**Kick-off memo: hand-cranked seesaw automaton**

We need a wooden table automaton for museum and gift shops. Two circus acrobats ride a seesaw that rocks when you turn a crank. It is sold as a kit that the buyer presses together by hand, with no glue and no tools. Shops say people buy these to watch the works, so the front must be open, with plenty moving behind it.

**Targets**
- Volume: 5,000 kits a year.
- Space: it stands free on a shelf. At every point of its motion, crank included, it stays within 350 mm long, 100 mm deep and 320 mm high.
- Mass: under 300 g built, so that the kit posts cheaply.
- Motion: the seesaw swings 24° in all. Three turns of the crank give two full rocks, at about 45 turns a minute.
- Effort: no more than 0.03 N m at the crank when it runs freely.
- Abuse: someone will hold the seesaw and push on the crank grip with 10 N. Someone else will press a seat down with a 5 N finger. Neither may break anything.
- Environment: heated rooms, dry in winter and damp in summer. It must turn all year.
- Cost: €15 a kit, packed, at our door.

**About us**
We are a small laser-cutting shop for wooden kits. There is no money for dies or moulds. Two people pack, and nobody here can pre-assemble anything.

## Design

## What the abuse cases do to the drive

I choose a crank throw of 35 mm. The free effort of 0.03 N m is then 0.9 N at the grip, and the 10 N push is 350 N mm.

A 5 N finger on a seat 98 mm from the pivot is 490 N mm on the beam. This load and the held-beam case size the drive.

## Where the crank goes, and how the beam is rocked

| Choice | Option | Verdict |
|---|---|---|
| Crank | On the front, parallel to the pivot | Needs no right-angle drive, but the 43 mm grip peg makes a 70 mm box 113 mm deep. The hand also hides the works. |
| | **On the right end** | Chosen: the arm sweeps 85 mm in depth. |
| Right angle | Friction wheel on a disc | 30 N mm at 18 mm radius is 1.7 N; at friction 0.3 it needs 5.6 N of preload, so a spring. |
| | Bevel gears | A laser cuts square edges only. |
| | **Crown wheel of round pegs** | Chosen: flat discs and dowel. |
| Rocking | Connecting rod on a crank pin | Works with 6 mm of throw on a 30 mm arm, and is cheapest. It leaves the open box almost empty. |
| | One cam, return by weight | An unbalanced 3.2 g acrobat gives 3.1 N mm, or 0.1 N at the follower. A dry guide could hold it. |
| | **Two cams pushing in turn** | Chosen: driven both ways, with no spring. |

## From three turns to two rocks

Two 10-tooth pinions carry the crank's motion to an axle 20 mm below. On it, 18 pegs drive a 12-tooth idler at right angles, and the idler drives a 27-tooth cam gear. The ratio is 18/27, or two rocks for three turns. The idler cancels out.

A second 27-tooth gear turns the left cam shaft. At module 2 this sets the shafts 54 mm apart.

Each cam is a 24 mm disc set 5 mm off centre, so it lifts 10 mm. The two stand half a turn apart, so their lifts add up to a constant and both followers stay under the rocker.

The rocker tilts ±10.5°. Its 34 mm lever works in a forked tail on the beam and turns this into ±12°. The fork needs neither link nor pin.

## Forces along the chain

With 10 N on the grip and the beam held, before friction:
- pinion teeth: 350/10 = 35 N
- pegs: 350/18 = 19 N. Over 3 mm from the wheel's face, on a 3 mm peg, that is 22 MPa; with all of it at the tip, 34 MPa. Beech breaks at about 100 MPa, so it carries this.
- cam shafts together: 350 × 27/18 = 525 N mm
- follower at mid-stroke: 525/5 = 105 N
- lever's knuckle: 105 × 27/34 = 83 N

With 5 N on a seat:
- rock shaft: 490 × 12/10.5 = 560 N mm
- lever's knuckle: 560/34 = 16.5 N
- lever's weakest section, 5.4 mm wide and 11 mm from the knuckle: 16.5 × 11 / 14.6 mm³ = 12 MPa
- rocker: 560/27 = 21 N at each end in turn, about 13 MPa where its arm thins

Whatever gives torque to a shaft or takes it off sits on three flats; the show plates and show gears have one. The cams' three flats are uneven, so a cam goes on one way up only.

## Wood that swells

Beech grows about 1.7% across its grain from winter to summer, and the plywood round it hardly does. An 8 mm journal gains 0.14 mm in a hole 0.3 mm larger. The 12 mm rock shaft gains 0.20 mm, so its hole has 0.4 mm.

Pressed bores are 0.1 mm tight on four narrow crush ribs only, so that a thumb can push them on.

## One sheet thickness, whole dowels

The flat pieces add up to about 349 cm³. In 4 mm sheet of a heavy 0.68 g/cm³ ply, the kit would weigh 333 g. So everything flat is 3 mm, and wheels that need width are two plies side by side.

| Pieces | Material | Process | What it asks of the shape |
|---|---|---|---|
| 67 flat pieces, 45 outlines | Plywood, 3 mm | Laser-cut; seams scored on some | Slots 0.1 mm under their tabs along, 0.05 mm across |
| Crank shaft, axle, two cam shafts, rock shaft | Beech dowel | Turned, flats milled | Each piece goes on from an end, up to a shoulder |
| Transfer shaft, 18 pegs | Beech dowel | Turned | The peg's taper is also its tooth flank |
| Grip | Beech dowel | Drilled and turned, slit milled | Plain bore |
| Tie rod, pivot pin, grip peg | Beech dowel, 6 mm | Sawn | No steps |

At 5,000 a year, 45 outlines would need 45 dies, which we can't pay for. The cost aim also rules out metal shafts and keeps three dowels plain. We buy in only plywood, dowel and wax. There is no wiring.

## Something to watch

The opening is 178 × 92 mm. Hearts, lobed plates and egg-shaped plates turn with the cams. A large spoked gear turns on the axle, and another gear turns outside the box. They pass on no drive, and are the price of a busy front.

## Building it by hand

1. Build the portal with rock shaft, followers, cam shafts, bridge and cam gears, with the gears' timing holes together. Press it into the floor.
2. Add the axle with its post, the transfer shaft and the tie rod.
3. Lay on the top plate, fit the crank shaft, and close the box.
4. Stand the A-frames in the top plate and drop the deck over their feet. A key locks it.
5. Add beam, pivot pin and acrobats, then the outer gear and the crank.

Pressing on the outer pieces pushes the crank shaft against its hanger. An estimated 40 N a ply, 32 mm below the top plate, is 71 MPa on the hanger's 12 × 3 mm tab and would break it. So the instructions tell the builder to back the crank's pinion with a finger through the open front, and the shaft's shoulder then rests on the pinion.

For service, the works can be waxed through the open front and the rear frame's windows. Nothing is glued.

## Check against the brief

| Target | Verdict |
|---|---|
| 350 × 100 × 320 mm in motion | Met: 312 mm with the left seat down, 85 mm over the crank's sweep, 288 mm with the left seat up |
| Under 300 g | Met: my first estimate was 160 g. The pieces add up to 181 g in basswood ply (0.47 g/cm³) and 255 g in 0.68 ply. |
| 24° swing | To be tested: 24° by geometry, before play. The beam is a little left-heavy when level, which keeps the play to one side, but it about balances with the right seat down. Dragged both ways, it may swing only 20°; the cams then need more lift. |
| Two rocks for three turns | Met: 18/27, or 30 rocks a minute at 45 turns |
| 0.03 N m | To be tested. Lifting takes at most 0.7 N mm (5 N mm at the beam × 0.14); the rest is friction. |
| 10 N on the grip, beam held | Missed: 83 N at the knuckle puts 50 MPa on the tail's lower prong, which breaks at about 20; with half lost to friction it is still 25. Before release the crank, still keyed in the model below, must be made to slip on its shaft, above the 30 N mm of free running and below 62 N mm (350 × 20/50 × 2.2/5), because the cam's 5 mm arm shrinks to 2.2 mm when the beam is held 0.5 mm of lift short of the stroke's end. Closer still, less torque breaks the prong, so the prong must be thickened too, and whether the slip then saves it both dry and damp has to be tested with the beam held near each end of its swing. I expect 18 MPa on the cam shafts' keys, near the crushing strength of the ply. Less friction means more force, so test it freshly waxed. A push up on the grip also pulls the hanger down, and only its tab's grip holds it, so the tab needs a catch above the top plate. |
| 5 N on a seat | To be tested: 13 MPa worked, and an estimated 10 MPa in the tail's lower prong, which bends across the face grain, where this ply breaks at about 20 |
| Turns all year | Not shown: 0.16 mm of play is left at the 8 mm journals, less the tolerances of dowel and hole, still to be set. An 8 mm dowel fitted in summer shrinks 0.14 mm by winter, more than the 0.1 mm press, so pressed pieces need tighter ribs or end stops. The whole drive is to be tested. |
| By hand, no glue or tools | To be tested: pegs may need 80 N; if that beats a thumb, their seats must be eased |
| Open, busy front | Met: 178 × 92 mm open, with six show plates and a spoked gear turning behind |
| 5,000 a year, no dies | No dies: met, no piece needs a die or mould. The volume isn't shown: laser hours not costed, nor is it settled who turns 90,000 pegs and 35,000 shafts and grips a year |
| €15 | Not costed: sheet, laser hours and turning must be priced before release. One sheet thickness, plain dowels and no metal serve it; the show plates work against it. |

Two more points stay open. The follower guides rely on wax, because friction much above 0.5 brings them near locking; they must be made longer. 
And a 10 N push down on the grip, 46 mm outside the feet, tips the box, so the other hand must hold it until a foot is added under the crank.

design.py (build123d, millimetres) builds the pieces and their assembly, and ends with product, the parts list, where each made piece names the folder of its shop programs. Its other words: bodies: what moves as one, the first standing still; joins: how the copies of a body hold; joints: a tree, each at 0 in the pose drawn; couples: gears, screws, belts and cables; followers: pushed along until they touch; order: each copy with the way it comes from, and how far; show: about six seconds of the product at work; yearly: how many are made in a year; spec: the ratings, loads, sizes and flows of such a product. Part 1 of 2:

FILE: design.py
"""Circus seesaw automaton: a press-together kit of laser-cut plywood, with beech dowels for its shafts and pegs.

Crank > pinions > peg wheel > transfer pinion (at right angles) > two cam gears > two eccentrics, half a turn apart >
two followers > rocker > lever > the beam's tail. Three turns give two rocks. Teeth, cams, guides and bearings are waxed.
"""

from math import acos, atan, atan2, cos, degrees, dist, pi, radians, sin, sqrt, tan

from build123d import *


# Stock and fits
PLY = 3
PRESS, SNUG = 0.1, 0.05  # a slot is this much under its tab, along and across
BORE_PRESS, RELIEF = 0.1, 0.1  # a pressed bore is this much under its dowel across its crush ribs, and this much over it between them
RIBS, RIB_W, BROAD_RIB_W, RIB_R = 4, 0.7, 1.5, 2  # the broad ribs hold a peg that is bent; a rib on a flat is round
RUN = 0.3  # play in running holes and guides
WIDE_RUN = 0.4  # play round the rock shaft's thick journal: beech swells in damp air, and its plywood hole does not
CLOSE_RUN = 0.2  # play of the lever's knuckle in the beam's tail
FLOAT = 0.2  # end float on each side of a moving piece
GAP = 0.5  # room beside a piece that must not rub
CLEAR = 1.5  # room beside a lobe that sweeps past an edge
LEAD_IN, EDGE_BREAK = 0.4, 0.2  # chamfers on dowel ends and on shoulders
THIN_SHAFT, ROD_D, THICK_SHAFT, BODY_D, ROCK_D, ROCK_COLLAR_D = 5, 6, 8, 10, 12, 14
# Keys, as {direction of a flat: its height over the axis}: three flats where the drive passes, one for a plate that only turns along
DRIVE_KEY, ROCK_KEY = dict.fromkeys((0, 90, 270), 3), dict.fromkeys((0, 90, 270), 4.5)
CAM_KEY = {0: 3, 90: 2.6, 270: 3.4}  # uneven, so that an eccentric fits one way up only
WHEEL_KEY, PLATE_KEY, HEART_KEY = {0: 3}, {0: 4.2}, {0: 2.2}
TAB, SHORT_TAB, LONG_TAB = 9, 4, 12
WINDOW_R, CORNER_R = 4, 1

# Box
LENGTH, DEPTH, HEIGHT = 200, 70, 120
END_X, SIDE_Y = LENGTH / 2, DEPTH / 2
INSIDE_X, INSIDE_Y = 92, SIDE_Y - PLY
WALL_X, FRAME_Y, PANEL_X = INSIDE_X + PLY / 2, SIDE_Y - PLY / 2, END_X - PLY
FLOOR_Z, LEDGE_Z, TOP_PLATE_Z, DECK_Z = 7, 12, 111, HEIGHT - PLY
FLOOR_TOP = FLOOR_Z + PLY
DECK_LIP, DECK_R = 1, 4
SILL_Z, OPENING_Z, OPENING_X = 5, (17, 109), 89
FOOT_X, FOOT_W, FOOT_R = 78, 10, 1.5
EAR_W, EAR_OUT = 14, 4
PROUD_TAB_Y, PROUD_TAB_W, PROUD, PROUD_R = (-25, 0, 25), 8, 4, 2
STILE_TAB_Z, STILE_TAB_W, RAIL_TAB_Z = (23, 63, 103), 8, (11, 113)
FINGER_W = 12
FLOOR_TAB_X, FLOOR_TAB_Y = (-41, 0, 41), (-19, 0)
TOP_TAB_X, TOP_TAB_Y = (-82, 0, 82), (-21, 0, 21)
DECK_TAB_X, REAR_DECK_TAB_X = (-82, -42, 42, 82), (-42, 42)
LEDGE_TAB_X, LEDGE_TAB_W, LEDGE_W = (-77, 0, 77), 7, 3
PAD_W, PAD_D, PAD_NECK = 24, 11, 12
PANEL_NOTCH_Y = (-22, 0, 22)
PORTHOLE_Z, PORTHOLE_R, PORTHOLE_BOSS_R, PORTHOLE_ARM = 77.5, 16, 7, (-20, -4, 70, 96)
BEARER_Y, BEARER_LOBES, BEARER_LOBE_Y = (-1, 16.5), ((-58, -24), (-2, 34)), -5
SEAM_W, SEAM_DEPTH = 0.2, 0.3
# Seams as (from, to)
PANEL_SEAMS = [((-SIDE_Y, OPENING_Z[1]), (SIDE_Y, OPENING_Z[1]))]
TOP_RAIL_SEAMS = [((x, OPENING_Z[1]), (x, DECK_Z)) for x in (-OPENING_X, OPENING_X)]
BOTTOM_RAIL_SEAMS = [((-FOOT_X, FLOOR_Z + PLY / 2), (FOOT_X, FLOOR_Z + PLY / 2)),
                     *[((x, SILL_Z), (x, OPENING_Z[0])) for x in (-OPENING_X, OPENING_X)]]
# Windows as (left, right, bottom, top)
REAR_WINDOWS = [(-88, -44, 17, 107), (-38, 10, 17, 107), (15, 33, 69, 107), (15, 53, 17, 51), (39, 53, 69, 107), (58, 87, 17, 107)]
FLOOR_WINDOWS = [(-87, -75, 0, 28), (-65, -35, 0, 28), (-25, 14, 0, 28), (24, 37, 0, 28), (65, 87, 0, 28)]
TOP_WINDOWS = [(-87, -71, -27, 27), (-66, -43, -8, 27), (-38, 24, 18, 27), (30, 54, -27, 27), (77, 87, -27, 27)]
INNER_WINDOWS = [(-27, 27, 14, 50), (-27, 27, 88, 107), (-27, -8, 54, 84), (8, 27, 54, 84)]

# Gears
MODULE, BACKLASH = 2, 0.45  # the shafts climb in their holes, which takes up to about two thirds of the backlash
PRESSURE_ANGLE, PINION_ANGLE = 20, 25
PINION_TEETH, TRANSFER_TEETH, PEGS = 10, 12, 18
LARGE_TEETH, CAM_TEETH = 36, 27
PEG_R, PEG_WHEEL_R = MODULE * PEGS / 2, 21.5
PEG_D, PEG_TIP_D, PEG_TAPER, PEG_REACH = 3, 1.7, 1.8, 1.6  # a rack's tooth, turned; it reaches so far past the pitch circle
MARK_R, MARK_D = 21, 2.5  # timing holes
SPOKES, SPOKE_W, SPOKE_R, LARGE_HUB_R, LARGE_RIM_R = 6, 4.5, 2, 12, 29
CAM_GEAR_SLOTS, CAM_GEAR_SLOT = 3, (13.5, 7, 60)  # count; radius, width and arc
OUTER_R, OUTER_TEETH, OUTER_GAP_W, OUTER_GAP_DEPTH = 25, 28, 2.5, 3
OUTER_SLOT = (15, 5.5, 195, 48)  # radius, width, start and arc, counted from the crank arm
OUTER_HOLES, OUTER_HOLE_D = [(13, 163), (11.5, 112)], 5  # radius and angle
OUTER_DROP = (13.5, 298, 155, 3.5, 4)  # radius and angle of its centre, the way it points, its radius, its length

# Axes
AXLE_Z, CAM_Z, ROD_Z, PIVOT_Z = 59, 48, 84, 162
CRANK_Z = AXLE_Z + MODULE * PINION_TEETH
CAM_X = (-MODULE * CAM_TEETH, 0)
CAM_AXES = [(x, CAM_Z) for x in CAM_X]
TRANSFER_X = sqrt((MODULE * (CAM_TEETH + TRANSFER_TEETH) / 2) ** 2 - (AXLE_Z - CAM_Z) ** 2)
ROCKER_X, ROCKER_Z = sum(CAM_X) / 2, 103.5

# Layers from front to back: the front face of each piece
CAM_Y, LOBE_Y, BRIDGE_Y = -18, -6, 10.5
HEART_Y, PORTAL_Y = CAM_Y - CLEAR - PLY, CAM_Y + PLY + FLOAT
EGG_Y = BRIDGE_Y - CLEAR - PLY
GEAR_Y = PEG_R - GAP - PLY / 2  # where the pegs pass while they are in mesh
BEAM_Y = -PLY / 2
# Layers from left to right: the left face of each piece
TRANSFER_PITCH_X = TRANSFER_X + MODULE * TRANSFER_TEETH / 2
PEG_WHEEL_X = TRANSFER_PITCH_X + MODULE + 2 * GAP
POST_X = PEG_WHEEL_X + 2 * PLY + GAP
LARGE_X, HANGER_X, PINION_X = POST_X + PLY + FLOAT, 70, INSIDE_X - FLOAT - 2 * PLY
OUTER_X, ARM_X, CRANK_END_X = END_X + FLOAT, 123, 133
GRIP_X = ARM_X + 2 * PLY + FLOAT
STUB = 0.6  # a shaft stands this far out of the last piece on it

# Cam stacks, from the middle of the shaft
FRONT_HEART = dict(base_r=14.5, drop=1, lobe_at=(14.5, 7), lobe_r=8, blend_r=8)
EGG_PLATE = dict(base_r=21.5, drop=0, lobe_at=(9, 12.5), lobe_r=15, blend_r=25)
LOBE_PLATE = [(0, 11.5), (4, 17), (11.5, 22), (19, 18.5), (22, 10), (19, 1), (13, -6), (7, -14), (-2, -17), (-13, -12), (-18, 0),
              (-16, 10), (-10, 16), (-4.5, 14.5)]
HEART_NOTCH = (-3, 1.5, 9, 15)  # left, right, bottom, top
ECCENTRIC_R, LIFT = 12, 10

# Followers and their guides
STEM_W, SHOULDER_H, LUG_W, LUG_H = 5, 4.5, 5, 11
SOLE_W, SOLE_H, ANKLE_H = 13, 2.5, 6
SOLE_Z = CAM_Z + ECCENTRIC_R - LIFT / 2  # at the bottom of the stroke
FORK_GAP = STEM_W + RUN
FORK_Y, FORK_Z, FORK_R, FORK_BLEND = (-23, -10.5), (73, 100), 5, 2
GUIDE_BOTTOM = 79
GUIDE_Z = (GUIDE_BOTTOM, GUIDE_BOTTOM + SHOULDER_H + LIFT + 2 * GAP)
FORK_HEAD_Y, FORK_HEAD_Z = -26, 107
FORK_ARM_Y, FORK_ARM_Z = -4, (85, 96)
CRADLE_W, CRADLE_Z, CRADLE_FLOOR, CRADLE_R = 18, (71, 79), 74, 3
EYE_R = 6
BAR_X, BAR_Y, BAR_Z, HALVING_Y = (-66, 22), (PORTAL_Y + PLY, 0), 88, -8

# Frames inside the box
POST_W, BOSS_R = 5, 8
PORTAL_TAB_X, POST_TAB_W = (-65, 21), 3
BRIDGE_LEG_X, BRIDGE_TAB_X, BRIDGE_BAR = (CAM_X[0], -8, 19, 42), (-70, -30, 19, 42), 7
BRIDGE_SILL = (-80, -4.5, 23)  # left, right, top
GUARD_AT, GUARD_R = (43, 53), 16.5
POST_LEGS_Y, RUNG_W = (-19, 4), 6
HANGER_R = 9

# Seesaw
TILT = 12
BEAM_HALF, BEAM_TOP, BEAM_BELLY, BEAM_END_H = 114, 12, -2, 8.5
BEAM_TAPER_END = 74
SEAT_X, SEAT_W = 98, 22
LOBE_W, LOBE_DEPTH = 29, 8
BEAM_SLOTS, BEAM_SLOT_Z = [(-63, -48), (-42.5, -16), (22, 42.5), (45.5, 52), (56.5, 70.5)], (3, 6.5)
PLATFORM_L, PLATFORM_W, PLATFORM_R = 28, 13, 3
FOOT_TAB_W, FOOT_TAB_L, POCKET_Z = 8, 8, -1
STAND_GAP, STAND_W, STAND_HEEL, STAND_R = 5 * PLY + 2 * FLOAT, 40, 4, 9.5
STAND_FOOT_W, STAND_TAB_X, STAND_TAB_W = 52, (-13, 13), 6
STAR_Z, STAR_R, STAR_INNER_R = 141.5, 8, 3.5
STAND_SEAMS = [((side * 3.5, -8), (side * 6.5, -27)) for side in (-1, 1)]
KEY_W, KEY_L, KEY_HEAD_W, KEY_HEAD_D = 15, 32, 21, 4
WASHER_R, HUB_R, SPACER_R, CAP_R, PIVOT_STUB = 8.5, 10, 7, 6, 1.5
BEAM_HOLE, BEAM_HOLE_D = (12.5, 3), 3
BEAM_SEAMS = [((x - LOBE_W / 2, 0), (x + LOBE_W / 2, 0)) for x in (-SEAT_X, SEAT_X)]

# Rocker, lever and the beam's tail
ROCKER_HALF, ROCKER_H, ROCKER_HUB_R, ROCKER_BELLY = 30.5, 4, 10, 20
ROCK = degrees(atan(LIFT / (CAM_X[1] - CAM_X[0])))
LEVER_L, LEVER_ANGLE, LEVER_W, KNUCKLE_D = 34, 58, 11, 8
LEVER_NECK = (0.5, 3.2)  # its two edges lie to one side of the knuckle, and so pass both prongs
LEVER_SLOT_X = (-27.5, -6)  # the lever's way through the deck and past the frame key
TAIL_ROOT, TAIL_R, TAIL_BLEND = (0, 2), 9, 2
PRONG_W, PRONG_OVER = 4, 1.8  # the prongs pass the end of the knuckle's way by this much
PRONG_BACK = 1.5  # the lower prong bends across the face grain: the round of its back is so much larger, higher and further right

# Crank
THROW, ARM_R, ARM_END_R, COLLAR_R = 35, 8, 7.5, 8.5
GRIP_L, GRIP_ROOT_D, GRIP_BEAD_D, GRIP_NECK_D, GRIP_BELLY_D, GRIP_END_D = 33, 10.5, 11.5, 10.5, 13, 12.5
GRIP_ROOT_L, GRIP_BEAD_L, GRIP_NECK_AT, GRIP_BELLY_AT = 4, 1.5, 9.5, 21
GRIP_SLIT, GRIP_SLIT_W, GRIP_SLIT_FLOOR, GRIP_ANGLE = (23, 31), 1, 5.5, 160

# Acrobats: runs of the outline from corner to corner; the origin is on the soles, over the foot tab
LEFT_ACROBAT = [
    [(-5, 0), (-4, 4), (-1.5, 7.5), (-1, 11)], [(0.5, 13.5), (1.5, 20.5), (3, 25.5), (7, 31.5)],
    [(0, 35.5), (-8, 39.5), (-12, 43.5), (-12.5, 49.5), (-10, 55), (-5.5, 59.5)], [(-1.5, 64), (1.5, 69.5), (3.5, 75)],
    [(-2, 75), (-6.5, 75.5), (-11, 74.5), (-16, 75), (-21, 75.5), (-25, 74.5), (-29, 75)], [(-28, 77)], [(-33.5, 77.5)],
    [(-32.5, 79.5), (-28, 80), (-21, 79), (-15, 79.5), (-8, 80.5), (-3, 80), (4, 82), (10, 83), (14, 83.5)],
    [(16, 85.5), (17, 87.5)], [(14.5, 91), (14, 94.5), (15.5, 97.5)],
    [(14, 99), (15.5, 102), (19, 103.5), (22, 104), (23.5, 102)], [(27, 102.5), (30.5, 101), (32.5, 99.5), (31.5, 97.5)],
    [(31.5, 94.5), (33.5, 91.5)], [(31.5, 90)], [(31.5, 88.5), (30, 87.5)], [(30, 86), (28, 84.5), (24.5, 84.5)], [(23, 82.5)],
    [(27.5, 80.5), (31, 78.5), (37, 76.5), (42, 76), (49, 73.5), (55, 73.5), (59, 73), (60, 71)], [(54.5, 71)], [(55, 69)],
    [(51.5, 69), (48, 70), (41, 70.5), (35, 72), (28, 72.5), (23, 74)],
    [(22, 70), (18, 65.5), (12.5, 60), (9, 55.5), (6.5, 51.5)],
    [(13, 45), (19.5, 39), (21.5, 35.5), (20, 32), (16, 23.5), (10, 12.5)], [(14, 9), (18.5, 7), (18.5, 4.5)],
    [(20, 3), (19, 1.5), (16, 0)],
]
RIGHT_ACROBAT = [
    [(-9, 0), (-8.5, 3.5), (-5, 6), (0.5, 7.5)], [(-3, 14.5), (-7, 22.5), (-9, 27), (-7, 31.5), (-1, 37.5), (6, 43.5)],
    [(3.5, 48.5), (-1.5, 54), (-5.5, 59), (-7, 64.5), (-6.5, 69)], [(-8, 73)], [(-11.5, 72.5), (-13.5, 73.5), (-13.5, 75.5)],
    [(-14, 77.5)], [(-16, 78.5)], [(-13.5, 82), (-13, 85.5)], [(-14.5, 87), (-13, 88.5), (-10.5, 89.5), (-7, 89.5)],
    [(-4.5, 90.5), (-2, 89)], [(0.5, 88.5), (1, 85.5)], [(1.5, 82.5), (0.5, 78.5), (-1.5, 76)], [(-1, 74.5), (1, 73)],
    [(6, 73.5), (11, 72), (16.5, 72), (21, 72.5), (29, 72), (35, 73.5), (39, 73.5)], [(38.5, 71.5)], [(34, 71)], [(34.5, 69)],
    [(32, 68.5), (28, 69), (20, 67), (15.5, 67), (9, 66)],
    [(11, 60), (14.5, 54.5), (19.5, 49.5), (21.5, 43.5), (19, 37.5), (11, 32), (2, 27)], [(5, 22), (6, 16.5), (8, 10)],
    [(11, 9.5), (12, 6.5), (10.5, 4.5)], [(10.5, 0)],
]


def polar(radius, angle, centre=(0, 0)):
    return centre[0] + radius * cos(radians(angle)), centre[1] + radius * sin(radians(angle))


def mate(angle, teeth, other_teeth, line):
    """Where a tooth of the other gear stands, if one of this gear's stands at angle and the other lies along line."""
    return line + 180 + (line - angle) * teeth / other_teeth + 180 / other_teeth


def heading(start, end):
    return degrees(atan2(end[1] - start[1], end[0] - start[0]))


def knuckle(side):
    """Where the lever's knuckle lies on the beam, with the right seat down (1) or up (-1)."""
    at = polar(LEVER_L, LEVER_ANGLE + side * ROCK, (ROCKER_X, ROCKER_Z - PIVOT_Z))
    return polar(dist((0, 0), at), heading((0, 0), at) + side * TILT)


# The shafts' angles with the cam gears' timing holes together; each gear has a tooth, and the peg wheel a peg, over its flat
AXLE_PITCHES, CRANK_PITCHES = 0, -2  # whole pegs and teeth between the mesh and the flat
TRANSFER_ANGLE = mate(0, CAM_TEETH, TRANSFER_TEETH, heading(CAM_AXES[1], (TRANSFER_X, AXLE_Z))) % (360 / TRANSFER_TEETH)
AXLE_ANGLE = TRANSFER_ANGLE * TRANSFER_TEETH / PEGS + (AXLE_PITCHES + 0.5) * 360 / PEGS
CRANK_ANGLE = mate(AXLE_ANGLE, PINION_TEETH, PINION_TEETH, 90) + CRANK_PITCHES * 360 / PINION_TEETH
GRIP_Y, GRIP_Z = polar(THROW, CRANK_ANGLE, (0, CRANK_Z))
CROTCH, MOUTH = knuckle(1), knuckle(-1)
FORK_X = [x + side * (FORK_GAP + PLY) / 2 for x in CAM_X for side in (-1, 1)]
STAND_Y = (-STAND_GAP / 2 - PLY, STAND_GAP / 2)

# Shafts, measured along the box's axes: where each starts, its steps as (diameter, end), and the keys that are milled in from its
# first and its last end as (key, shoulder). Each piece is pressed up to a shoulder, and the journals stay round.
CRANK_SHAFT = dict(start=HANGER_X, steps=[(THIN_SHAFT, HANGER_X + PLY + FLOAT), (THICK_SHAFT, CRANK_END_X)],
                   first=[(DRIVE_KEY, PINION_X + 2 * PLY)], last=[(DRIVE_KEY, ARM_X - PLY), (WHEEL_KEY, OUTER_X)])
AXLE = dict(start=PEG_WHEEL_X - STUB, steps=[(THICK_SHAFT, INSIDE_X - FLOAT), (THIN_SHAFT, INSIDE_X + PLY + STUB)],
            first=[(DRIVE_KEY, PEG_WHEEL_X + 2 * PLY)], last=[(DRIVE_KEY, PINION_X), (WHEEL_KEY, LARGE_X)])
TRANSFER_SHAFT = dict(start=BRIDGE_Y - STUB, steps=[(THIN_SHAFT, BRIDGE_Y + PLY + FLOAT), (THICK_SHAFT, GEAR_Y + PLY),
                                                    (BODY_D, INSIDE_Y - FLOAT), (THIN_SHAFT, SIDE_Y + STUB)])
CAM_SHAFT = dict(start=HEART_Y - STUB, steps=[(THIN_SHAFT, HEART_Y + PLY), (THICK_SHAFT, PORTAL_Y + PLY + FLOAT),
                                              (BODY_D, BRIDGE_Y - FLOAT), (THICK_SHAFT, GEAR_Y + PLY + STUB)],
                 first=[(HEART_KEY, HEART_Y + PLY), (CAM_KEY, CAM_Y + PLY), (PLATE_KEY, LOBE_Y + PLY)],
                 last=[(DRIVE_KEY, GEAR_Y), (PLATE_KEY, EGG_Y)])
ROCK_SHAFT = dict(start=CAM_Y - STUB, steps=[(ROCK_D, PORTAL_Y + PLY + FLOAT), (ROCK_COLLAR_D, BEAM_Y), (ROCK_D, BEAM_Y + PLY + STUB),
                                             (THICK_SHAFT, BRIDGE_Y - FLOAT), (THIN_SHAFT, BRIDGE_Y + PLY + STUB)],
                  first=[(ROCK_KEY, CAM_Y + PLY)], last=[(ROCK_KEY, BEAM_Y)])
# Plain lengths of dowel; the grip peg is pressed flush at both ends, which leaves the grip its play
ROD_L = POST_X + PLY - STUB + INSIDE_X + PLY
PIVOT_L = PIVOT_STUB + 4 * PLY + FLOAT + STAND_GAP + STUB
GRIP_PEG_L = 3 * PLY + GRIP_L + FLOAT + GAP
PEG_L = PEG_WHEEL_X + 2 * PLY - TRANSFER_PITCH_X + PEG_REACH


# Sketch features

def patch(left, right, bottom, top, radius=0, mode=Mode.ADD):
    with Locations(((left + right) / 2, (bottom + top) / 2)):
        if radius:
            RectangleRounded(right - left, top - bottom, radius, mode=mode)
        else:
            Rectangle(right - left, top - bottom, mode=mode)


def windows(boxes):
    for box in boxes:
        patch(*box, WINDOW_R, Mode.SUBTRACT)


def discs(centres, radius, mode=Mode.ADD):
    with Locations(*centres):
        Circle(radius, mode=mode)


def tabs(xs, ys, width, height):
    with Locations(*[(x, y) for x in xs for y in ys]):
        Rectangle(width, height)


def slots(xs, ys, width, height):
    """Slots that grip tabs of this size."""
    with Locations(*[(x, y) for x in xs for y in ys]):
        Rectangle(*[size - (SNUG if size == PLY else PRESS) for size in (width, height)], mode=Mode.SUBTRACT)


def notches(xs, ys, width, height):
    """Notches or openings of exactly this size."""
    with Locations(*[(x, y) for x in xs for y in ys]):
        Rectangle(width, height, mode=Mode.SUBTRACT)


def running_holes(centres, dowel, play=RUN):
    discs(centres, (dowel + play) / 2, Mode.SUBTRACT)


def bore_sketch(dowel, key=(), rib=RIB_W):
    """A bore that a thumb presses on: only its crush ribs are tight, and the key's flats fit size for size."""
    with BuildSketch(mode=Mode.PRIVATE) as bore:
        Circle((dowel + RELIEF) / 2)
        with PolarLocations(dowel / 2, RIBS):
            Rectangle(dowel / 2, rib, mode=Mode.SUBTRACT)
        Circle((dowel - BORE_PRESS) / 2)
        for way in key:
            with PolarLocations(key[way], 1, way):
                Rectangle(dowel, 2 * dowel, align=(Align.MIN, Align.CENTER), mode=Mode.SUBTRACT)
                discs([(RIB_R - BORE_PRESS / 2, 0)], RIB_R, Mode.SUBTRACT)
    return bore.sketch


def tight_bore(dowel, key=(), at=(0, 0), turn=0, rib=RIB_W):
    bore = bore_sketch(dowel, key, rib)
    with Locations(at):
        add(bore, rotation=turn, mode=Mode.SUBTRACT)


def corners(sketch, points):
    return [min(sketch.vertices(), key=lambda v: dist((v.X, v.Y), point)) for point in points]


def arc_slot(radius, width, start, sweep):
    with BuildLine(mode=Mode.PRIVATE) as path:
        CenterArc((0, 0), radius, start, sweep)
    SlotArc(path.wire(), width, mode=Mode.SUBTRACT)


def taper(centre, way, length, radius, far_radius, mode=Mode.ADD):
    """Two rounds, the second at length along the angle way, with the tangents between them."""
    lean = degrees(acos((radius - far_radius) / length))
    far = polar(length, way, centre)
    discs([centre], radius, mode)
    discs([far], far_radius, mode)
    Polygon(polar(radius, way - lean, centre), polar(far_radius, way - lean, far),
            polar(far_radius, way + lean, far), polar(radius, way + lean, centre), align=None, mode=mode)


def gear_outline(teeth, pressure_angle=PRESSURE_ANGLE):
    """Involute teeth with one on +X; each flank is an arc through its foot, pitch point and tip."""
    pitch_r = MODULE * teeth / 2
    base_r, root_r, tip_r = pitch_r * cos(radians(pressure_angle)), pitch_r - 1.25 * MODULE, pitch_r + MODULE
    foot_r = max(base_r, root_r)

    def half_tooth(r):
        involute = lambda a: tan(a) - a
        return degrees((pi * MODULE - BACKLASH) / 4 / pitch_r + involute(radians(pressure_angle)) - involute(acos(base_r / r)))

    with BuildSketch(mode=Mode.PRIVATE) as outline:
        with BuildLine():
            for middle in [360 * n / teeth for n in range(teeth)]:
                for side in (-1, 1):
                    ThreePointArc(*[polar(r, middle + side * half_tooth(r)) for r in (foot_r, pitch_r, tip_r)])
                    if foot_r > root_r:
                        Line(*[polar(r, middle + side * half_tooth(foot_r)) for r in (root_r, foot_r)])
                CenterArc((0, 0), tip_r, middle - half_tooth(tip_r), 2 * half_tooth(tip_r))
                CenterArc((0, 0), root_r, middle + half_tooth(foot_r), 360 / teeth - 2 * half_tooth(foot_r))
        make_face()
    add(outline.sketch)


def lobed_outline(base_r, drop, lobe_at, lobe_r, blend_r):
    """A base circle and a round lobe, with a hollow blend on each side."""
    base_at = (0, -drop)
    span, way = dist(base_at, lobe_at), degrees(atan2(lobe_at[1] + drop, lobe_at[0]))
    to_base, to_lobe = base_r + blend_r, lobe_r + blend_r
    at_base = degrees(acos((span**2 + to_base**2 - to_lobe**2) / (2 * span * to_base)))
    at_lobe = 180 - degrees(acos((span**2 + to_lobe**2 - to_base**2) / (2 * span * to_lobe)))
    with BuildSketch(mode=Mode.PRIVATE) as outline:
        with BuildLine():
            base = CenterArc(base_at, base_r, way + at_base, 360 - 2 * at_base)
            lobe = CenterArc(lobe_at, lobe_r, way - at_lobe, 2 * at_lobe)
            TangentArc(base @ 1, lobe @ 0, tangent=base % 1)
            TangentArc(lobe @ 1, base @ 0, tangent=lobe % 1)
        make_face()
    add(outline.sketch)


def end_wall_outline():
    patch(-INSIDE_Y, INSIDE_Y, 0, DECK_Z)
    tabs((-FRAME_Y, FRAME_Y), STILE_TAB_Z, PLY, STILE_TAB_W)
    tabs((-FRAME_Y,), RAIL_TAB_Z, PLY, SHORT_TAB)
    for y in PROUD_TAB_Y:
        patch(y - PROUD_TAB_W / 2, y + PROUD_TAB_W / 2, DECK_Z - PROUD_R, HEIGHT + PROUD, PROUD_R)
    plate_slots()


def plate_slots():
    slots(FLOOR_TAB_Y, (FLOOR_Z + PLY / 2,), TAB, PLY)
    slots(TOP_TAB_Y, (TOP_PLATE_Z + PLY / 2,), TAB, PLY)


def plate_outline(side_tabs, end_tabs):
    """Floor and top plate: tabs through both frames, the left wall, and the inner wall with the right panel."""
    Rectangle(2 * INSIDE_X, 2 * INSIDE_Y)
    tabs(side_tabs, (-FRAME_Y, FRAME_Y), TAB, PLY)
    tabs((-WALL_X,), end_tabs, PLY, TAB)
    tabs(((INSIDE_X + END_X) / 2,), end_tabs, END_X - INSIDE_X, TAB)


def score(seams):
    # A seam between two strips is a scored line on one piece
    for start, end in seams:
        with Locations(Location((*start, PLY), (0, 0, heading(start, end)))):
            Box(dist(start, end), SEAM_W, 2 * SEAM_DEPTH, align=(Align.MIN, Align.CENTER, Align.CENTER), mode=Mode.SUBTRACT)


def passage(left, right, front):
    """A slot in a level plate, for a moving piece whose front face is at that y."""
    patch(left, right, front - GAP, front + PLY + GAP, mode=Mode.SUBTRACT)


def feet():
    # The feet are cut in one with the rail and the rear frame
    for left, right in ((-END_X, -OPENING_X), (OPENING_X, PANEL_X), *[(x - FOOT_W / 2, x + FOOT_W / 2) for x in (-FOOT_X, FOOT_X)]):
        patch(left, right, 0, SILL_Z + FOOT_R, FOOT_R)


# The box

def make_deck():
    """Drops over the A-frames and shuts their feet in."""
    with BuildPart() as deck:
        with BuildSketch():
            RectangleRounded(LENGTH + 2 * DECK_LIP, DEPTH + 2 * DECK_LIP, DECK_R)
            slots((-WALL_X, WALL_X), PROUD_TAB_Y, PLY, PROUD_TAB_W)
            notches(DECK_TAB_X, (-FRAME_Y - DECK_LIP / 2,), TAB - PRESS, PLY + DECK_LIP)
            notches(REAR_DECK_TAB_X, (FRAME_Y + DECK_LIP / 2,), TAB - PRESS, PLY + DECK_LIP)
            slots((0,), [y + PLY / 2 for y in STAND_Y], STAND_W, PLY)
            passage(*LEVER_SLOT_X, BEAM_Y)
        extrude(amount=PLY)
    return deck.part


def make_floor():
    with BuildPart() as floor:
        with BuildSketch():
            plate_outline(FLOOR_TAB_X, FLOOR_TAB_Y)
            for x in (-FOOT_X, FOOT_X):
                patch(x - EAR_W / 2, x + EAR_W / 2, -SIDE_Y - EAR_OUT, 0, PROUD_R)
            slots(CAM_X, (PORTAL_Y + PLY / 2,), POST_TAB_W, PLY)
            slots(BRIDGE_TAB_X, (BRIDGE_Y + PLY / 2,), SHORT_TAB, PLY)
            slots((POST_X + PLY / 2,), POST_LEGS_Y, PLY, SHORT_TAB)
            windows(FLOOR_WINDOWS)
        extrude(amount=PLY)
    return floor.part


def make_top_plate():
    """Lies under the deck; it holds the heads of the uprights, forks and hanger, and the A-frames stand in it."""
    hub, ends = ROCKER_HUB_R + CLEAR, ROCKER_HALF + CLEAR
    with BuildPart() as plate:
        with BuildSketch():
            plate_outline(TOP_TAB_X, TOP_TAB_Y)
            slots(FORK_X, (FORK_HEAD_Y + SHORT_TAB / 2,), PLY, SHORT_TAB)
            slots(PORTAL_TAB_X, (PORTAL_Y + PLY / 2,), SHORT_TAB, PLY)
            slots((ROCKER_X,), (BRIDGE_Y + PLY / 2,), SHORT_TAB, PLY)
            slots((POST_X + PLY / 2,), POST_LEGS_Y, PLY, SHORT_TAB)
            slots((HANGER_X + PLY / 2,), (0,), PLY, LONG_TAB)
            slots(STAND_TAB_X, [y + PLY / 2 for y in STAND_Y], STAND_TAB_W, PLY)
            passage(ROCKER_X - ends, ROCKER_X + ends, CAM_Y)
            passage(ROCKER_X - BOSS_R, ROCKER_X + BOSS_R, PORTAL_Y)
            passage(ROCKER_X - hub, LEVER_SLOT_X[1], BEAM_Y)
            windows(TOP_WINDOWS)
        extrude(amount=PLY)
    return plate.part


def make_left_wall():
    with BuildPart() as wall:
        with BuildSketch():
            end_wall_outline()
            discs([(0, PORTHOLE_Z)], PORTHOLE_R, Mode.SUBTRACT)
            patch(*PORTHOLE_ARM, WINDOW_R)
            discs([(0, ROD_Z)], PORTHOLE_BOSS_R)
            tight_bore(ROD_D, at=(0, ROD_Z))
        extrude(amount=PLY)
    return wall.part


def make_inner_wall():
    """Stands just inside the right panel, and carries the axle and the crank shaft."""
    with BuildPart() as wall:
        with BuildSketch():
            end_wall_outline()
            running_holes([(0, AXLE_Z)], THIN_SHAFT)
            running_holes([(0, CRANK_Z)], THICK_SHAFT)
            windows(INNER_WINDOWS)
        extrude(amount=PLY)
    return wall.part


def make_right_panel():
    with BuildPart() as panel:
        with BuildSketch():
            patch(-SIDE_Y, SIDE_Y, 0, DECK_Z)
            notches((-FRAME_Y,), STILE_TAB_Z, PLY, FINGER_W)
            notches((FRAME_Y,), STILE_TAB_Z[::2], PLY, FINGER_W)
            notches(PANEL_NOTCH_Y, (PLY / 2,), FOOT_W, PLY)
            plate_slots()
            running_holes([(0, CRANK_Z)], THICK_SHAFT)
        extrude(amount=PLY)
        score(PANEL_SEAMS)
    return panel.part


def make_rear_frame():
    with BuildPart() as frame:
        with BuildSketch():
            patch(-END_X, PANEL_X, SILL_Z, DECK_Z)
            feet()
            tabs((PANEL_X + PLY / 2,), STILE_TAB_Z[::2], PLY, FINGER_W)
            tabs(REAR_DECK_TAB_X, (DECK_Z + PLY / 2,), TAB, PLY)
            slots((-WALL_X, WALL_X), STILE_TAB_Z, PLY, STILE_TAB_W)
            slots(FLOOR_TAB_X, (FLOOR_Z + PLY / 2,), TAB, PLY)
            slots(TOP_TAB_X, (TOP_PLATE_Z + PLY / 2,), TAB, PLY)
            running_holes([(TRANSFER_X, AXLE_Z)], THIN_SHAFT)
            windows(REAR_WINDOWS)
        extrude(amount=PLY)
    return frame.part


def make_top_rail():
    with BuildPart() as rail:
        with BuildSketch():
            patch(-END_X, PANEL_X, OPENING_Z[1], DECK_Z)
            tabs(DECK_TAB_X, (DECK_Z + PLY / 2,), TAB, PLY)
            slots(TOP_TAB_X, (TOP_PLATE_Z + PLY / 2,), TAB, PLY)
            slots((-WALL_X, WALL_X), RAIL_TAB_Z[1:], PLY, SHORT_TAB)
        extrude(amount=PLY)
        score(TOP_RAIL_SEAMS)
    return rail.part


def make_bottom_rail():
    with BuildPart() as rail:
        with BuildSketch():
            patch(-END_X, PANEL_X, SILL_Z, OPENING_Z[0])
            feet()
            slots(FLOOR_TAB_X, (FLOOR_Z + PLY / 2,), TAB, PLY)
            slots((-FOOT_X, FOOT_X), (FLOOR_Z + PLY / 2,), EAR_W, PLY)
            slots(LEDGE_TAB_X, (LEDGE_Z + PLY / 2,), LEDGE_TAB_W, PLY)
            slots((-WALL_X, WALL_X), RAIL_TAB_Z[:1], PLY, SHORT_TAB)
        extrude(amount=PLY)
        score(BOTTOM_RAIL_SEAMS)
    return rail.part


def make_left_stile():
    with BuildPart() as stile:
        with BuildSketch():
            patch(-END_X, -OPENING_X, *OPENING_Z)
            slots((-WALL_X,), STILE_TAB_Z, PLY, STILE_TAB_W)
        extrude(amount=PLY)
    return stile.part


def make_right_stile():
    with BuildPart() as stile:
        with BuildSketch():
            patch(OPENING_X, PANEL_X, *OPENING_Z)
            tabs((PANEL_X + PLY / 2,), STILE_TAB_Z, PLY, FINGER_W)
            slots((WALL_X,), STILE_TAB_Z, PLY, STILE_TAB_W)
        extrude(amount=PLY)
    return stile.part


def make_ledge():
    """Stiffens the bottom rail; its three pads brace the feet of the uprights."""
    with BuildPart() as ledge:
        with BuildSketch():
            patch(-INSIDE_X, INSIDE_X, -INSIDE_Y, LEDGE_W - INSIDE_Y)
            tabs(LEDGE_TAB_X, (-FRAME_Y,), LEDGE_TAB_W, PLY)
            for x in (*CAM_X, POST_X + PLY / 2):
                patch(x - PAD_NECK / 2, x + PAD_NECK / 2, -INSIDE_Y, PORTAL_Y)
                with Locations((x, PORTAL_Y - PAD_D / 2)):
                    SlotOverall(PAD_W, PAD_D)
            patch(POST_X, POST_X + PLY, POST_LEGS_Y[0] - RUNG_W / 2, PORTAL_Y, mode=Mode.SUBTRACT)
        extrude(amount=PLY)
    return ledge.part


def make_bearer():
    with BuildPart() as bearer:
        with BuildSketch():
            patch(-INSIDE_X, INSIDE_X, *BEARER_Y)
            for left, right in BEARER_LOBES:
                patch(left, right, BEARER_LOBE_Y, BRIDGE_Y, WINDOW_R)
            slots(BRIDGE_TAB_X, (BRIDGE_Y + PLY / 2,), SHORT_TAB, PLY)
            slots((POST_X + PLY / 2,), POST_LEGS_Y[1:], PLY, SHORT_TAB)
        extrude(amount=PLY)
    return bearer.part


# Frames that carry the shafts

def make_portal():
    """Two uprights with the cam shafts' front bearings, joined by a bar that carries the rock shaft; a cradle on each clasps two forks."""
    with BuildPart() as portal:
        with BuildSketch():
            for x in CAM_X:
                patch(x - POST_W / 2, x + POST_W / 2, FLOOR_TOP, CAM_Z)
                patch(x - CRADLE_W / 2, x + CRADLE_W / 2, *CRADLE_Z, CRADLE_R)
                notches((x,), ((CRADLE_FLOOR + ROCKER_Z) / 2,), FORK_GAP + 2 * (PLY - SNUG), ROCKER_Z - CRADLE_FLOOR)
                patch(x - FORK_GAP / 2, x + FORK_GAP / 2, CAM_Z, TOP_PLATE_Z)
            patch(PORTAL_TAB_X[0] - SHORT_TAB, PORTAL_TAB_X[1] + SHORT_TAB, ROCKER_Z, TOP_PLATE_Z)
            tabs(CAM_X, (FLOOR_Z + PLY / 2,), POST_TAB_W, PLY)
            tabs(PORTAL_TAB_X, (TOP_PLATE_Z + PLY / 2,), SHORT_TAB, PLY)
            discs(CAM_AXES, BOSS_R)
            running_holes(CAM_AXES, THICK_SHAFT)
            discs([(ROCKER_X, ROCKER_Z)], ROCKER_HUB_R)
            running_holes([(ROCKER_X, ROCKER_Z)], ROCK_D, WIDE_RUN)
        extrude(amount=PLY)
    return portal.part


def make_bridge():
    """Holds the three meshing shafts at their centre distances, and the rock shaft's rear end."""
    foot_z = FLOOR_TOP + PLY
    with BuildPart() as bridge:
        with BuildSketch():
            discs([GUARD_AT], GUARD_R)
            patch(BRIDGE_LEG_X[-1] + BRIDGE_BAR / 2, END_X, 0, HEIGHT, mode=Mode.SUBTRACT)  # room for the pegs
            patch(BRIDGE_SILL[0], BRIDGE_SILL[1], foot_z, BRIDGE_SILL[2])
            patch(CAM_X[0], BRIDGE_LEG_X[-1], CAM_Z - BRIDGE_BAR / 2, CAM_Z + BRIDGE_BAR / 2)
            for x in BRIDGE_LEG_X:
                patch(x - BRIDGE_BAR / 2, x + BRIDGE_BAR / 2, foot_z, CAM_Z)
            patch(ROCKER_X - BRIDGE_BAR / 2, ROCKER_X + BRIDGE_BAR / 2, CAM_Z, TOP_PLATE_Z)
            tabs(BRIDGE_TAB_X, (FLOOR_TOP,), SHORT_TAB, 2 * PLY)
            tabs((ROCKER_X,), (TOP_PLATE_Z + PLY / 2,), SHORT_TAB, PLY)
            discs(CAM_AXES, BOSS_R)
            discs([(ROCKER_X, ROCKER_Z)], EYE_R)
            running_holes(CAM_AXES, THICK_SHAFT)
            running_holes([(ROCKER_X, ROCKER_Z)], THIN_SHAFT)
            running_holes([(TRANSFER_X, AXLE_Z)], THIN_SHAFT)
        extrude(amount=PLY)
    return bridge.part


def make_axle_post():
    front, rear = POST_LEGS_Y
    with BuildPart() as post:
        with BuildSketch():
            patch(front - RUNG_W / 2, front + RUNG_W / 2, FLOOR_TOP, TOP_PLATE_Z)
            patch(rear - RUNG_W / 2, rear + RUNG_W / 2, FLOOR_TOP + PLY, TOP_PLATE_Z)
            tabs(((front + rear) / 2,), (AXLE_Z, ROD_Z), rear - front, RUNG_W)
            tabs(POST_LEGS_Y, (FLOOR_TOP,), SHORT_TAB, 2 * PLY)
            tabs(POST_LEGS_Y, (TOP_PLATE_Z + PLY / 2,), SHORT_TAB, PLY)
            discs([(0, AXLE_Z)], BOSS_R)
            discs([(0, ROD_Z)], EYE_R)
            running_holes([(0, AXLE_Z)], THICK_SHAFT)
            tight_bore(ROD_D, at=(0, ROD_Z))
        extrude(amount=PLY)
    return post.part


def make_hanger():
    """Carries the crank shaft's neck, and stops its shoulder."""
    with BuildPart() as hanger:
        with BuildSketch():
            patch(-HANGER_R, HANGER_R, CRANK_Z, TOP_PLATE_Z)
            discs([(0, CRANK_Z)], HANGER_R)
            tabs((0,), (TOP_PLATE_Z + PLY / 2,), LONG_TAB, PLY)
            running_holes([(0, CRANK_Z)], THIN_SHAFT)
        extrude(amount=PLY)
    return hanger.part


def make_upper_bar():
    """Halves into the forks' arms from behind, up to the portal, and keeps each pair together."""
    with BuildPart() as bar:
        with BuildSketch():
            patch(*BAR_X, *BAR_Y, FOOT_R)
            notches(FORK_X, ((BAR_Y[0] + HALVING_Y) / 2,), PLY - SNUG, HALVING_Y - BAR_Y[0])
        extrude(amount=PLY)
    return bar.part


def make_fork():
    """Is pushed into the portal's cradle up to its heel; a pair guides a follower's stem, and their windows hold its shoulders."""
    (front, rear), (bottom, top), prong = FORK_Y, FORK_Z, CAM_Y - GAP
    with BuildPart() as fork:
        with BuildSketch() as face:
            Polygon((front, bottom), (PORTAL_Y, bottom), (PORTAL_Y, CRADLE_FLOOR), (rear, CRADLE_FLOOR), (rear, FORK_ARM_Z[0]),
                    (FORK_ARM_Y, FORK_ARM_Z[0]), (FORK_ARM_Y, FORK_ARM_Z[1]), (rear, top), (prong, top), (prong, TOP_PLATE_Z),
                    (FORK_HEAD_Y, TOP_PLATE_Z), (FORK_HEAD_Y, FORK_HEAD_Z), (front, FORK_HEAD_Z), align=None)
            fillet(corners(face, [(front, bottom), (rear, top)]), FORK_R)
            fillet(corners(face, [(rear, CRADLE_FLOOR), (rear, FORK_ARM_Z[0]), (FORK_ARM_Y, FORK_ARM_Z[1])]), FORK_BLEND)
            tabs((FORK_HEAD_Y + SHORT_TAB / 2,), (TOP_PLATE_Z + PLY / 2,), SHORT_TAB, PLY)
            with Locations((CAM_Y + PLY / 2, sum(GUIDE_Z) / 2)):
                SlotCenterToCenter(GUIDE_Z[1] - GUIDE_Z[0], PLY + 2 * FLOAT, rotation=90, mode=Mode.SUBTRACT)
            notches(((HALVING_Y + FORK_ARM_Y) / 2,), (BAR_Z + PLY / 2,), FORK_ARM_Y - HALVING_Y, PLY - SNUG)
        extrude(amount=PLY)
    return fork.part


# Gears

def plain_gear(teeth, key=(), pressure_angle=PRESSURE_ANGLE):
    with BuildPart() as gear:
        with BuildSketch():
            gear_outline(teeth, pressure_angle)
            tight_bore(THICK_SHAFT, key)
        extrude(amount=PLY)
    return gear.part


def make_pinion():
    """Two plies side by side make each of the pair."""
    return plain_gear(PINION_TEETH, DRIVE_KEY, PINION_ANGLE)


def make_transfer_pinion():
    """An idler between the pegs and the right cam gear; its shaft carries no torque."""
    return plain_gear(TRANSFER_TEETH)


def make_peg_wheel():
    """Two plies hold the pegs, which are pushed in flush from behind, and make a crown wheel."""
    seat = bore_sketch(PEG_D)
    with BuildPart() as wheel:
        with BuildSketch():
            Circle(PEG_WHEEL_R)
            with PolarLocations(PEG_R, PEGS):
                add(seat, mode=Mode.SUBTRACT)
            tight_bore(THICK_SHAFT, DRIVE_KEY)
        extrude(amount=PLY)
    return wheel.part


def make_cam_gear():
    """The pair is in time when one's tooth with a hole lies in the other's gap with a hole; either face may be in front."""
    radius, width, sweep = CAM_GEAR_SLOT
    with BuildPart() as gear:
        with BuildSketch():
            gear_outline(CAM_TEETH)
            for n in range(CAM_GEAR_SLOTS):
                arc_slot(radius, width, n * 360 / CAM_GEAR_SLOTS - sweep / 2, sweep)
            discs([(-MARK_R, 0), (MARK_R, 0)], MARK_D / 2, Mode.SUBTRACT)
            tight_bore(THICK_SHAFT, DRIVE_KEY)
        extrude(amount=PLY)
    return gear.part


def make_large_gear():
    """Turns with the peg wheel, and keeps the axle against its post."""
    with BuildPart() as gear:
        with BuildSketch():
            gear_outline(LARGE_TEETH)
            with BuildSketch(mode=Mode.SUBTRACT) as openings:
                Circle(LARGE_RIM_R)
                Circle(LARGE_HUB_R, mode=Mode.SUBTRACT)
                with PolarLocations(LARGE_RIM_R / 2, SPOKES):
                    Rectangle(LARGE_RIM_R + SPOKE_W, SPOKE_W, mode=Mode.SUBTRACT)
                fillet(openings.vertices(), SPOKE_R)
            tight_bore(THICK_SHAFT, WHEEL_KEY)
        extrude(amount=PLY)
    return gear.part


def make_outer_gear():
    """Turns with the crank, for show; it has no mate."""
    with BuildPart() as gear:
        with BuildSketch():
            Circle(OUTER_R)
            with PolarLocations(OUTER_R, OUTER_TEETH):
                RectangleRounded(2 * OUTER_GAP_DEPTH, OUTER_GAP_W, CORNER_R, mode=Mode.SUBTRACT)
            arc_slot(*OUTER_SLOT)
            discs([polar(*at) for at in OUTER_HOLES], OUTER_HOLE_D / 2, Mode.SUBTRACT)
            radius, angle, way, drop_r, drop_l = OUTER_DROP
            taper(polar(radius, angle), way, drop_l, drop_r, CORNER_R, Mode.SUBTRACT)
            tight_bore(THICK_SHAFT, WHEEL_KEY)
        extrude(amount=PLY)
    return gear.part


# Cam stacks

def make_front_heart():
    """A cheek in front of the eccentric; the shoulder of the shaft's neck keeps it off the follower."""
    with BuildPart() as heart:
        with BuildSketch():
            lobed_outline(**FRONT_HEART)
            patch(*HEART_NOTCH, mode=Mode.SUBTRACT)
            tight_bore(THIN_SHAFT, HEART_KEY)
        extrude(amount=PLY)
    return heart.part


def eccentric(side):
    """The working cam. The two lie to opposite sides of the same one-way key, so they are half a turn apart on whichever shaft."""
    with BuildPart() as cam:
        with BuildSketch():
            discs([(0, side * LIFT / 2)], ECCENTRIC_R)
            tight_bore(THICK_SHAFT, CAM_KEY)
        extrude(amount=PLY)
    return cam.part


def make_left_eccentric():
    return eccentric(1)


def make_right_eccentric():
    return eccentric(-1)


def make_lobe_plate():
    with BuildPart() as plate:
        with BuildSketch():
            with BuildLine():
                Spline(*LOBE_PLATE, periodic=True)
            make_face()
            tight_bore(BODY_D, PLATE_KEY)
        extrude(amount=PLY)
    return plate.part


def make_egg_plate():
    with BuildPart() as plate:
        with BuildSketch():
            lobed_outline(**EGG_PLATE)
            tight_bore(BODY_D, PLATE_KEY)
        extrude(amount=PLY)
    return plate.part


# From the cams to the beam

def make_follower():
    """The origin is on the flat sole, which the cam pushes straight along the stem; the shoulders run in the forks' windows."""
    head_z = ROCKER_Z - LIFT / 2 - SOLE_Z
    shoulder_z = GUIDE_Z[0] + GAP + SHOULDER_H / 2 - SOLE_Z
    reach = FORK_GAP / 2 + PLY + GAP
    half_sole = [(SOLE_W / 2, 0), (SOLE_W / 2, SOLE_H), (STEM_W / 2, ANKLE_H), (STEM_W / 2, head_z)]
    with BuildPart() as follower:
        with BuildSketch() as face:
            patch(-reach - LUG_W, -reach, shoulder_z - LUG_H / 2, shoulder_z + LUG_H / 2)
            fillet(face.vertices().group_by(Axis.X)[0], WINDOW_R)
            tabs((0,), (shoulder_z,), 2 * reach, SHOULDER_H)
            Polygon(*half_sole, *[(-x, z) for x, z in half_sole[::-1]], align=None)
            discs([(0, head_z)], STEM_W / 2)
        extrude(amount=PLY)
    return follower.part


def make_rocker():
    """Its ends lie the radius of a follower's head above the pivot, so that it rests on both at every tilt; the bearings give the play."""
    underside = STEM_W / 2
    half = [(0, -ROCKER_HUB_R / 2), (ROCKER_BELLY, underside), (ROCKER_HALF, underside), (ROCKER_HALF, underside + ROCKER_H), (0, ROCKER_HUB_R - CORNER_R)]
    with BuildPart() as rocker:
        with BuildSketch() as face:
            Polygon(*half, align=None)
            fillet(face.vertices().group_by(Axis.X)[-1], CORNER_R)
            mirror(about=Plane.YZ)
            Circle(ROCKER_HUB_R)
            tight_bore(ROCK_D, ROCK_KEY, turn=90)
        extrude(amount=PLY)
    return rocker.part

def make_lever():
    """Reaches up through the deck in the beam's plane; its knuckle runs in the fork of the beam's tail."""
    with BuildPart() as lever:
        with BuildSketch() as face:
            Polygon((0, -LEVER_W / 2), *[(LEVER_L, y) for y in LEVER_NECK], (0, LEVER_W / 2), align=None)
            Circle(ROCKER_HUB_R)
            fillet(corners(face, [(ROCKER_HUB_R, side * LEVER_W / 2) for side in (-1, 1)]), FOOT_R)
            discs([(LEVER_L, 0)], KNUCKLE_D / 2)
            tight_bore(ROCK_D, ROCK_KEY, turn=90 - LEVER_ANGLE)
        extrude(amount=PLY)
    return lever.part


# Seesaw

def make_a_frame():
    """The origin is the pivot. The foot is wider than the deck's slot, and lies shut in between deck and top plate."""
    base, under_deck = HEIGHT - PIVOT_Z, DECK_Z - PIVOT_Z
    heel = (STAND_W / 2, base + STAND_HEEL)
    touch = degrees(atan2(heel[1], heel[0]) + acos(STAND_R / dist(heel, (0, 0))))
    with BuildPart() as frame:
        with BuildSketch():
            Polygon((-heel[0], under_deck), (heel[0], under_deck), heel, polar(STAND_R, touch), polar(STAND_R, 180 - touch),
                    (-heel[0], heel[1]), align=None)
            Circle(STAND_R)
            tabs((0,), (under_deck - PLY / 2,), STAND_FOOT_W, PLY)
            tabs(STAND_TAB_X, (TOP_PLATE_Z + PLY / 2 - PIVOT_Z,), STAND_TAB_W, PLY)
            notches((0,), (base + PLY / 2,), KEY_W - PRESS, PLY)
            star = [polar(STAR_INNER_R if n % 2 else STAR_R, 90 + 36 * n, (0, STAR_Z - PIVOT_Z)) for n in range(10)]
            Polygon(*star, align=None, mode=Mode.SUBTRACT)
            running_holes([(0, 0)], ROD_D)
        extrude(amount=PLY)
        score(STAND_SEAMS)
    return frame.part


def make_frame_key():
    """Is pushed through both A-frames from behind, up to its head, and locks the deck down on their feet."""
    head_y = STAND_Y[1] + PLY
    with BuildPart() as key:
        with BuildSketch() as face:
            patch(-KEY_W / 2, KEY_W / 2, -KEY_L / 2, head_y)
            fillet(face.vertices().group_by(Axis.Y)[0], WINDOW_R)
            patch(-KEY_HEAD_W / 2, KEY_HEAD_W / 2, head_y, head_y + KEY_HEAD_D, CORNER_R)
            passage(*LEVER_SLOT_X, BEAM_Y)
        extrude(amount=PLY)
    return key.part


def tail_outline():
    """Hangs from the pivot behind the front A-frame. Its fork lies along the knuckle's way, so the two roll like a tooth and a gap."""
    jaw, reach = (KNUCKLE_D + CLOSE_RUN) / 2, dist(CROTCH, MOUTH) + PRONG_OVER
    on_fork = Location(CROTCH, heading(CROTCH, MOUTH))
    back = (CROTCH[0] + PRONG_BACK, CROTCH[1] + PRONG_BACK)
    with BuildSketch(mode=Mode.PRIVATE) as tail:
        taper(TAIL_ROOT, heading(TAIL_ROOT, back), dist(TAIL_ROOT, back), TAIL_R, jaw + PRONG_W + PRONG_BACK)
        with Locations(on_fork):
            patch(reach, 2 * reach, -TAIL_R, TAIL_R, mode=Mode.SUBTRACT)
            with Locations((reach - GAP, 0)):
                SlotCenterToCenter(2 * reach, 2 * jaw, mode=Mode.SUBTRACT)
        fillet(tail.vertices().group_by(Axis(on_fork.position, on_fork.x_axis.direction))[-1], CORNER_R)
    add(tail.sketch)


def make_beam():
    lobe_from = SEAT_X - LOBE_W / 2
    with BuildPart() as beam:
        with BuildSketch() as face:
            with BuildLine():
                Line((0, BEAM_BELLY), (lobe_from, 0))
                ThreePointArc((lobe_from, 0), (SEAT_X, -LOBE_DEPTH), (lobe_from + LOBE_W, 0))
                Polyline((lobe_from + LOBE_W, 0), (BEAM_HALF, 0), (BEAM_HALF, BEAM_END_H), (BEAM_TAPER_END, BEAM_END_H),
                         (0, BEAM_TOP), (0, BEAM_BELLY))
            make_face()
            fillet(corners(face, [(BEAM_HALF, BEAM_END_H)]), FOOT_R)
            notches((SEAT_X,), (BEAM_END_H - PLY / 2,), SEAT_W - PRESS, PLY)
            notches((SEAT_X,), ((POCKET_Z + BEAM_END_H) / 2,), FOOT_TAB_W, BEAM_END_H - POCKET_Z)
            mirror(about=Plane.YZ)
            tail_outline()
            fillet(corners(face, [(side * TAIL_R, BEAM_BELLY) for side in (-1, 1)]), TAIL_BLEND)
            for left, right in BEAM_SLOTS:
                patch(left, right, *BEAM_SLOT_Z, CORNER_R, Mode.SUBTRACT)
            discs([BEAM_HOLE], BEAM_HOLE_D / 2, Mode.SUBTRACT)
            tight_bore(ROD_D)
        extrude(amount=PLY)
        score(BEAM_SEAMS)
    return beam.part


def make_platform():
    with BuildPart() as platform:
        with BuildSketch():
            RectangleRounded(PLATFORM_L, PLATFORM_W, PLATFORM_R)
            notches([side * (PLATFORM_L + SEAT_W) / 4 for side in (-1, 1)], (0,), (PLATFORM_L - SEAT_W) / 2, PLY - SNUG)
            slots((0,), (0,), FOOT_TAB_W, PLY)
        extrude(amount=PLY)
    return platform.part


def acrobat(runs):
    with BuildPart() as figure:
        with BuildSketch():
            with BuildLine():
                last = Spline(*runs[0]) @ 1
                for run in [*runs[1:], runs[0][:1]]:
                    last = (Spline if len(run) > 1 else Line)(last, *run) @ 1
            make_face()
            patch(-FOOT_TAB_W / 2, FOOT_TAB_W / 2, -FOOT_TAB_L, 0)
        extrude(amount=PLY)
    return figure.part


def make_left_acrobat():
    return acrobat(LEFT_ACROBAT)


def make_right_acrobat():
    return acrobat(RIGHT_ACROBAT)


def washer(radius, loose=False):
    with BuildPart() as ring:
        with BuildSketch():
            Circle(radius)
            if loose:
                running_holes([(0, 0)], ROD_D)
            else:
                tight_bore(ROD_D)
        extrude(amount=PLY)
    return ring.part


def make_washer():
    return washer(WASHER_R)


def make_cap():
    """The head of the pivot pin and of the grip peg."""
    return washer(CAP_R)


def make_hub_washer():
    """With a spacer on each side of the beam, it fills the room between the A-frames and backs the beam as the pin goes in."""
    return washer(HUB_R, loose=True)


def make_spacer():
    return washer(SPACER_R, loose=True)


# Crank

def make_crank_arm():
    with BuildPart() as arm:
        with BuildSketch():
            taper((0, 0), 0, THROW, ARM_R, ARM_END_R)
            tight_bore(THICK_SHAFT, DRIVE_KEY)
            tight_bore(ROD_D, at=(THROW, 0), rib=BROAD_RIB_W)
        extrude(amount=PLY)
    return arm.part


def make_crank_collar():
    with BuildPart() as collar:
        with BuildSketch():
            Circle(COLLAR_R)
            tight_bore(THICK_SHAFT, DRIVE_KEY)
        extrude(amount=PLY)
    return collar.part


# Round pieces, along Z

def shaft_profile(start, steps):
    """The points (radius, z) from end to end, with a lead-in at both and a broken edge on each shoulder."""
    radii, stations = [0, *[d / 2 for d, _ in steps], 0], [start, *[end for _, end in steps]]
    points = []
    for before, after, z in zip(radii, radii[1:], stations):
        edge = EDGE_BREAK if before and after else LEAD_IN
        points += [(before, z), (after - edge, z), (after, z + edge)] if after > before else [(before, z - edge), (before - edge, z), (after, z)]
    return points


def shaft(start, steps, first=(), last=()):
    """A stepped dowel, with each key's flats milled in from an end up to its shoulder."""
    size, end = max(steps)[0], steps[-1][1]
    with BuildPart() as dowel:
        with BuildSketch(Plane.XZ):
            Polygon(*shaft_profile(start, steps), align=None)
        revolve(axis=Axis.Z)
        for key, low, high in [*[(key, start, z) for key, z in first], *[(key, z, end) for key, z in last]]:
            for way, height in key.items():
                with Locations(Location((*polar(height, way), low), (0, 0, way))):
                    Box(size, size, high - low, align=(Align.MIN, Align.CENTER, Align.MIN), mode=Mode.SUBTRACT)
    return dowel.part


def make_crank_shaft():
    return shaft(**CRANK_SHAFT)


def make_axle():
    return shaft(**AXLE)


def make_cam_shaft():
    return shaft(**CAM_SHAFT)


def make_transfer_shaft():
    return shaft(**TRANSFER_SHAFT)


def make_rock_shaft():
    return shaft(**ROCK_SHAFT)


def plain_dowel(length):
    """Sawn from stock, with its edges broken in the tumbler."""
    with BuildPart() as dowel:
        Cylinder(ROD_D / 2, length, align=(Align.CENTER, Align.CENTER, Align.MIN))
        chamfer(dowel.edges().filter_by(GeomType.CIRCLE), LEAD_IN)
    return dowel.part


def make_tie_rod():
    return plain_dowel(ROD_L)


def make_pivot_pin():
    return plain_dowel(PIVOT_L)


def make_grip_peg():
    return plain_dowel(GRIP_PEG_L)


def make_peg():
    """The taper is the tooth's flank, and its lead-in."""
    with BuildPart() as peg:
        with BuildSketch(Plane.XZ):
            Polygon((0, 0), (PEG_D / 2, 0), (PEG_D / 2, PEG_L - PEG_TAPER), (PEG_TIP_D / 2, PEG_L), (0, PEG_L), align=None)
        revolve(axis=Axis.Z)
    return peg.part


def grip_arcs():
    """The hollow neck and the belly of the grip, each through three points (radius, z)."""
    bead = (GRIP_BEAD_D / 2, GRIP_ROOT_L + GRIP_BEAD_L)
    turn = (GRIP_BEAD_D / 2, 2 * GRIP_NECK_AT - bead[1])
    return [(bead, (GRIP_NECK_D / 2, GRIP_NECK_AT), turn), (turn, (GRIP_BELLY_D / 2, GRIP_BELLY_AT), (GRIP_END_D / 2, GRIP_L))]


def make_grip():
    bore_r = (ROD_D + RUN) / 2
    neck, belly = grip_arcs()
    with BuildPart() as grip:
        with BuildSketch(Plane.XZ):
            with BuildLine():
                Polyline(belly[-1], (bore_r, GRIP_L), (bore_r, 0), (GRIP_ROOT_D / 2, 0), (GRIP_ROOT_D / 2, GRIP_ROOT_L),
                         (GRIP_BEAD_D / 2, GRIP_ROOT_L), neck[0])
                ThreePointArc(*neck)
                ThreePointArc(*belly)
            make_face()
        revolve(axis=Axis.Z)
        with BuildSketch(Plane.YZ.offset(GRIP_SLIT_FLOOR)):
            with Locations((0, sum(GRIP_SLIT) / 2)):
                SlotCenterToCenter(GRIP_SLIT[1] - GRIP_SLIT[0], GRIP_SLIT_W, rotation=90)
        extrude(amount=GRIP_BELLY_D, mode=Mode.SUBTRACT)
    return grip.part


# Placing

def level(z):
    return Location((0, 0, z))


def facing_front(y, x=0, z=0, angle=0):
    """A plate with its front face at y, turned anticlockwise as seen from the front."""
    return Location((x, y + PLY, z), (90, 0, 0)) * Rot(0, 0, angle)


def facing_right(x, y=0, z=0, angle=0):
    """A plate or a round piece that begins at x, turned from +Y toward +Z."""
    return Plane((x, y, z), x_dir=(0, 1, 0), z_dir=(1, 0, 0)).location * Rot(0, 0, angle)


def pointing_back(y, x, z, angle=0):
    """A piece that begins at y and runs to the back, turned anticlockwise as seen from the front."""
    return Location((x, y, z), (-90, 0, 0)) * Rot(0, 0, -angle)


if __name__ == "__main__":
    fork, follower, cam_shaft, cam_gear = make_fork(), make_follower(), make_cam_shaft(), make_cam_gear()
    front_heart, lobe_plate, egg_plate, peg_wheel, peg = make_front_heart(), make_lobe_plate(), make_egg_plate(), make_peg_wheel(), make_peg()
    pinion, large_gear, outer_gear, collar = make_pinion(), make_large_gear(), make_outer_gear(), make_crank_collar()
    a_frame, platform, arm = make_a_frame(), make_platform(), make_crank_arm()
    ring, cap, hub_washer, spacer = make_washer(), make_cap(), make_hub_washer(), make_spacer()
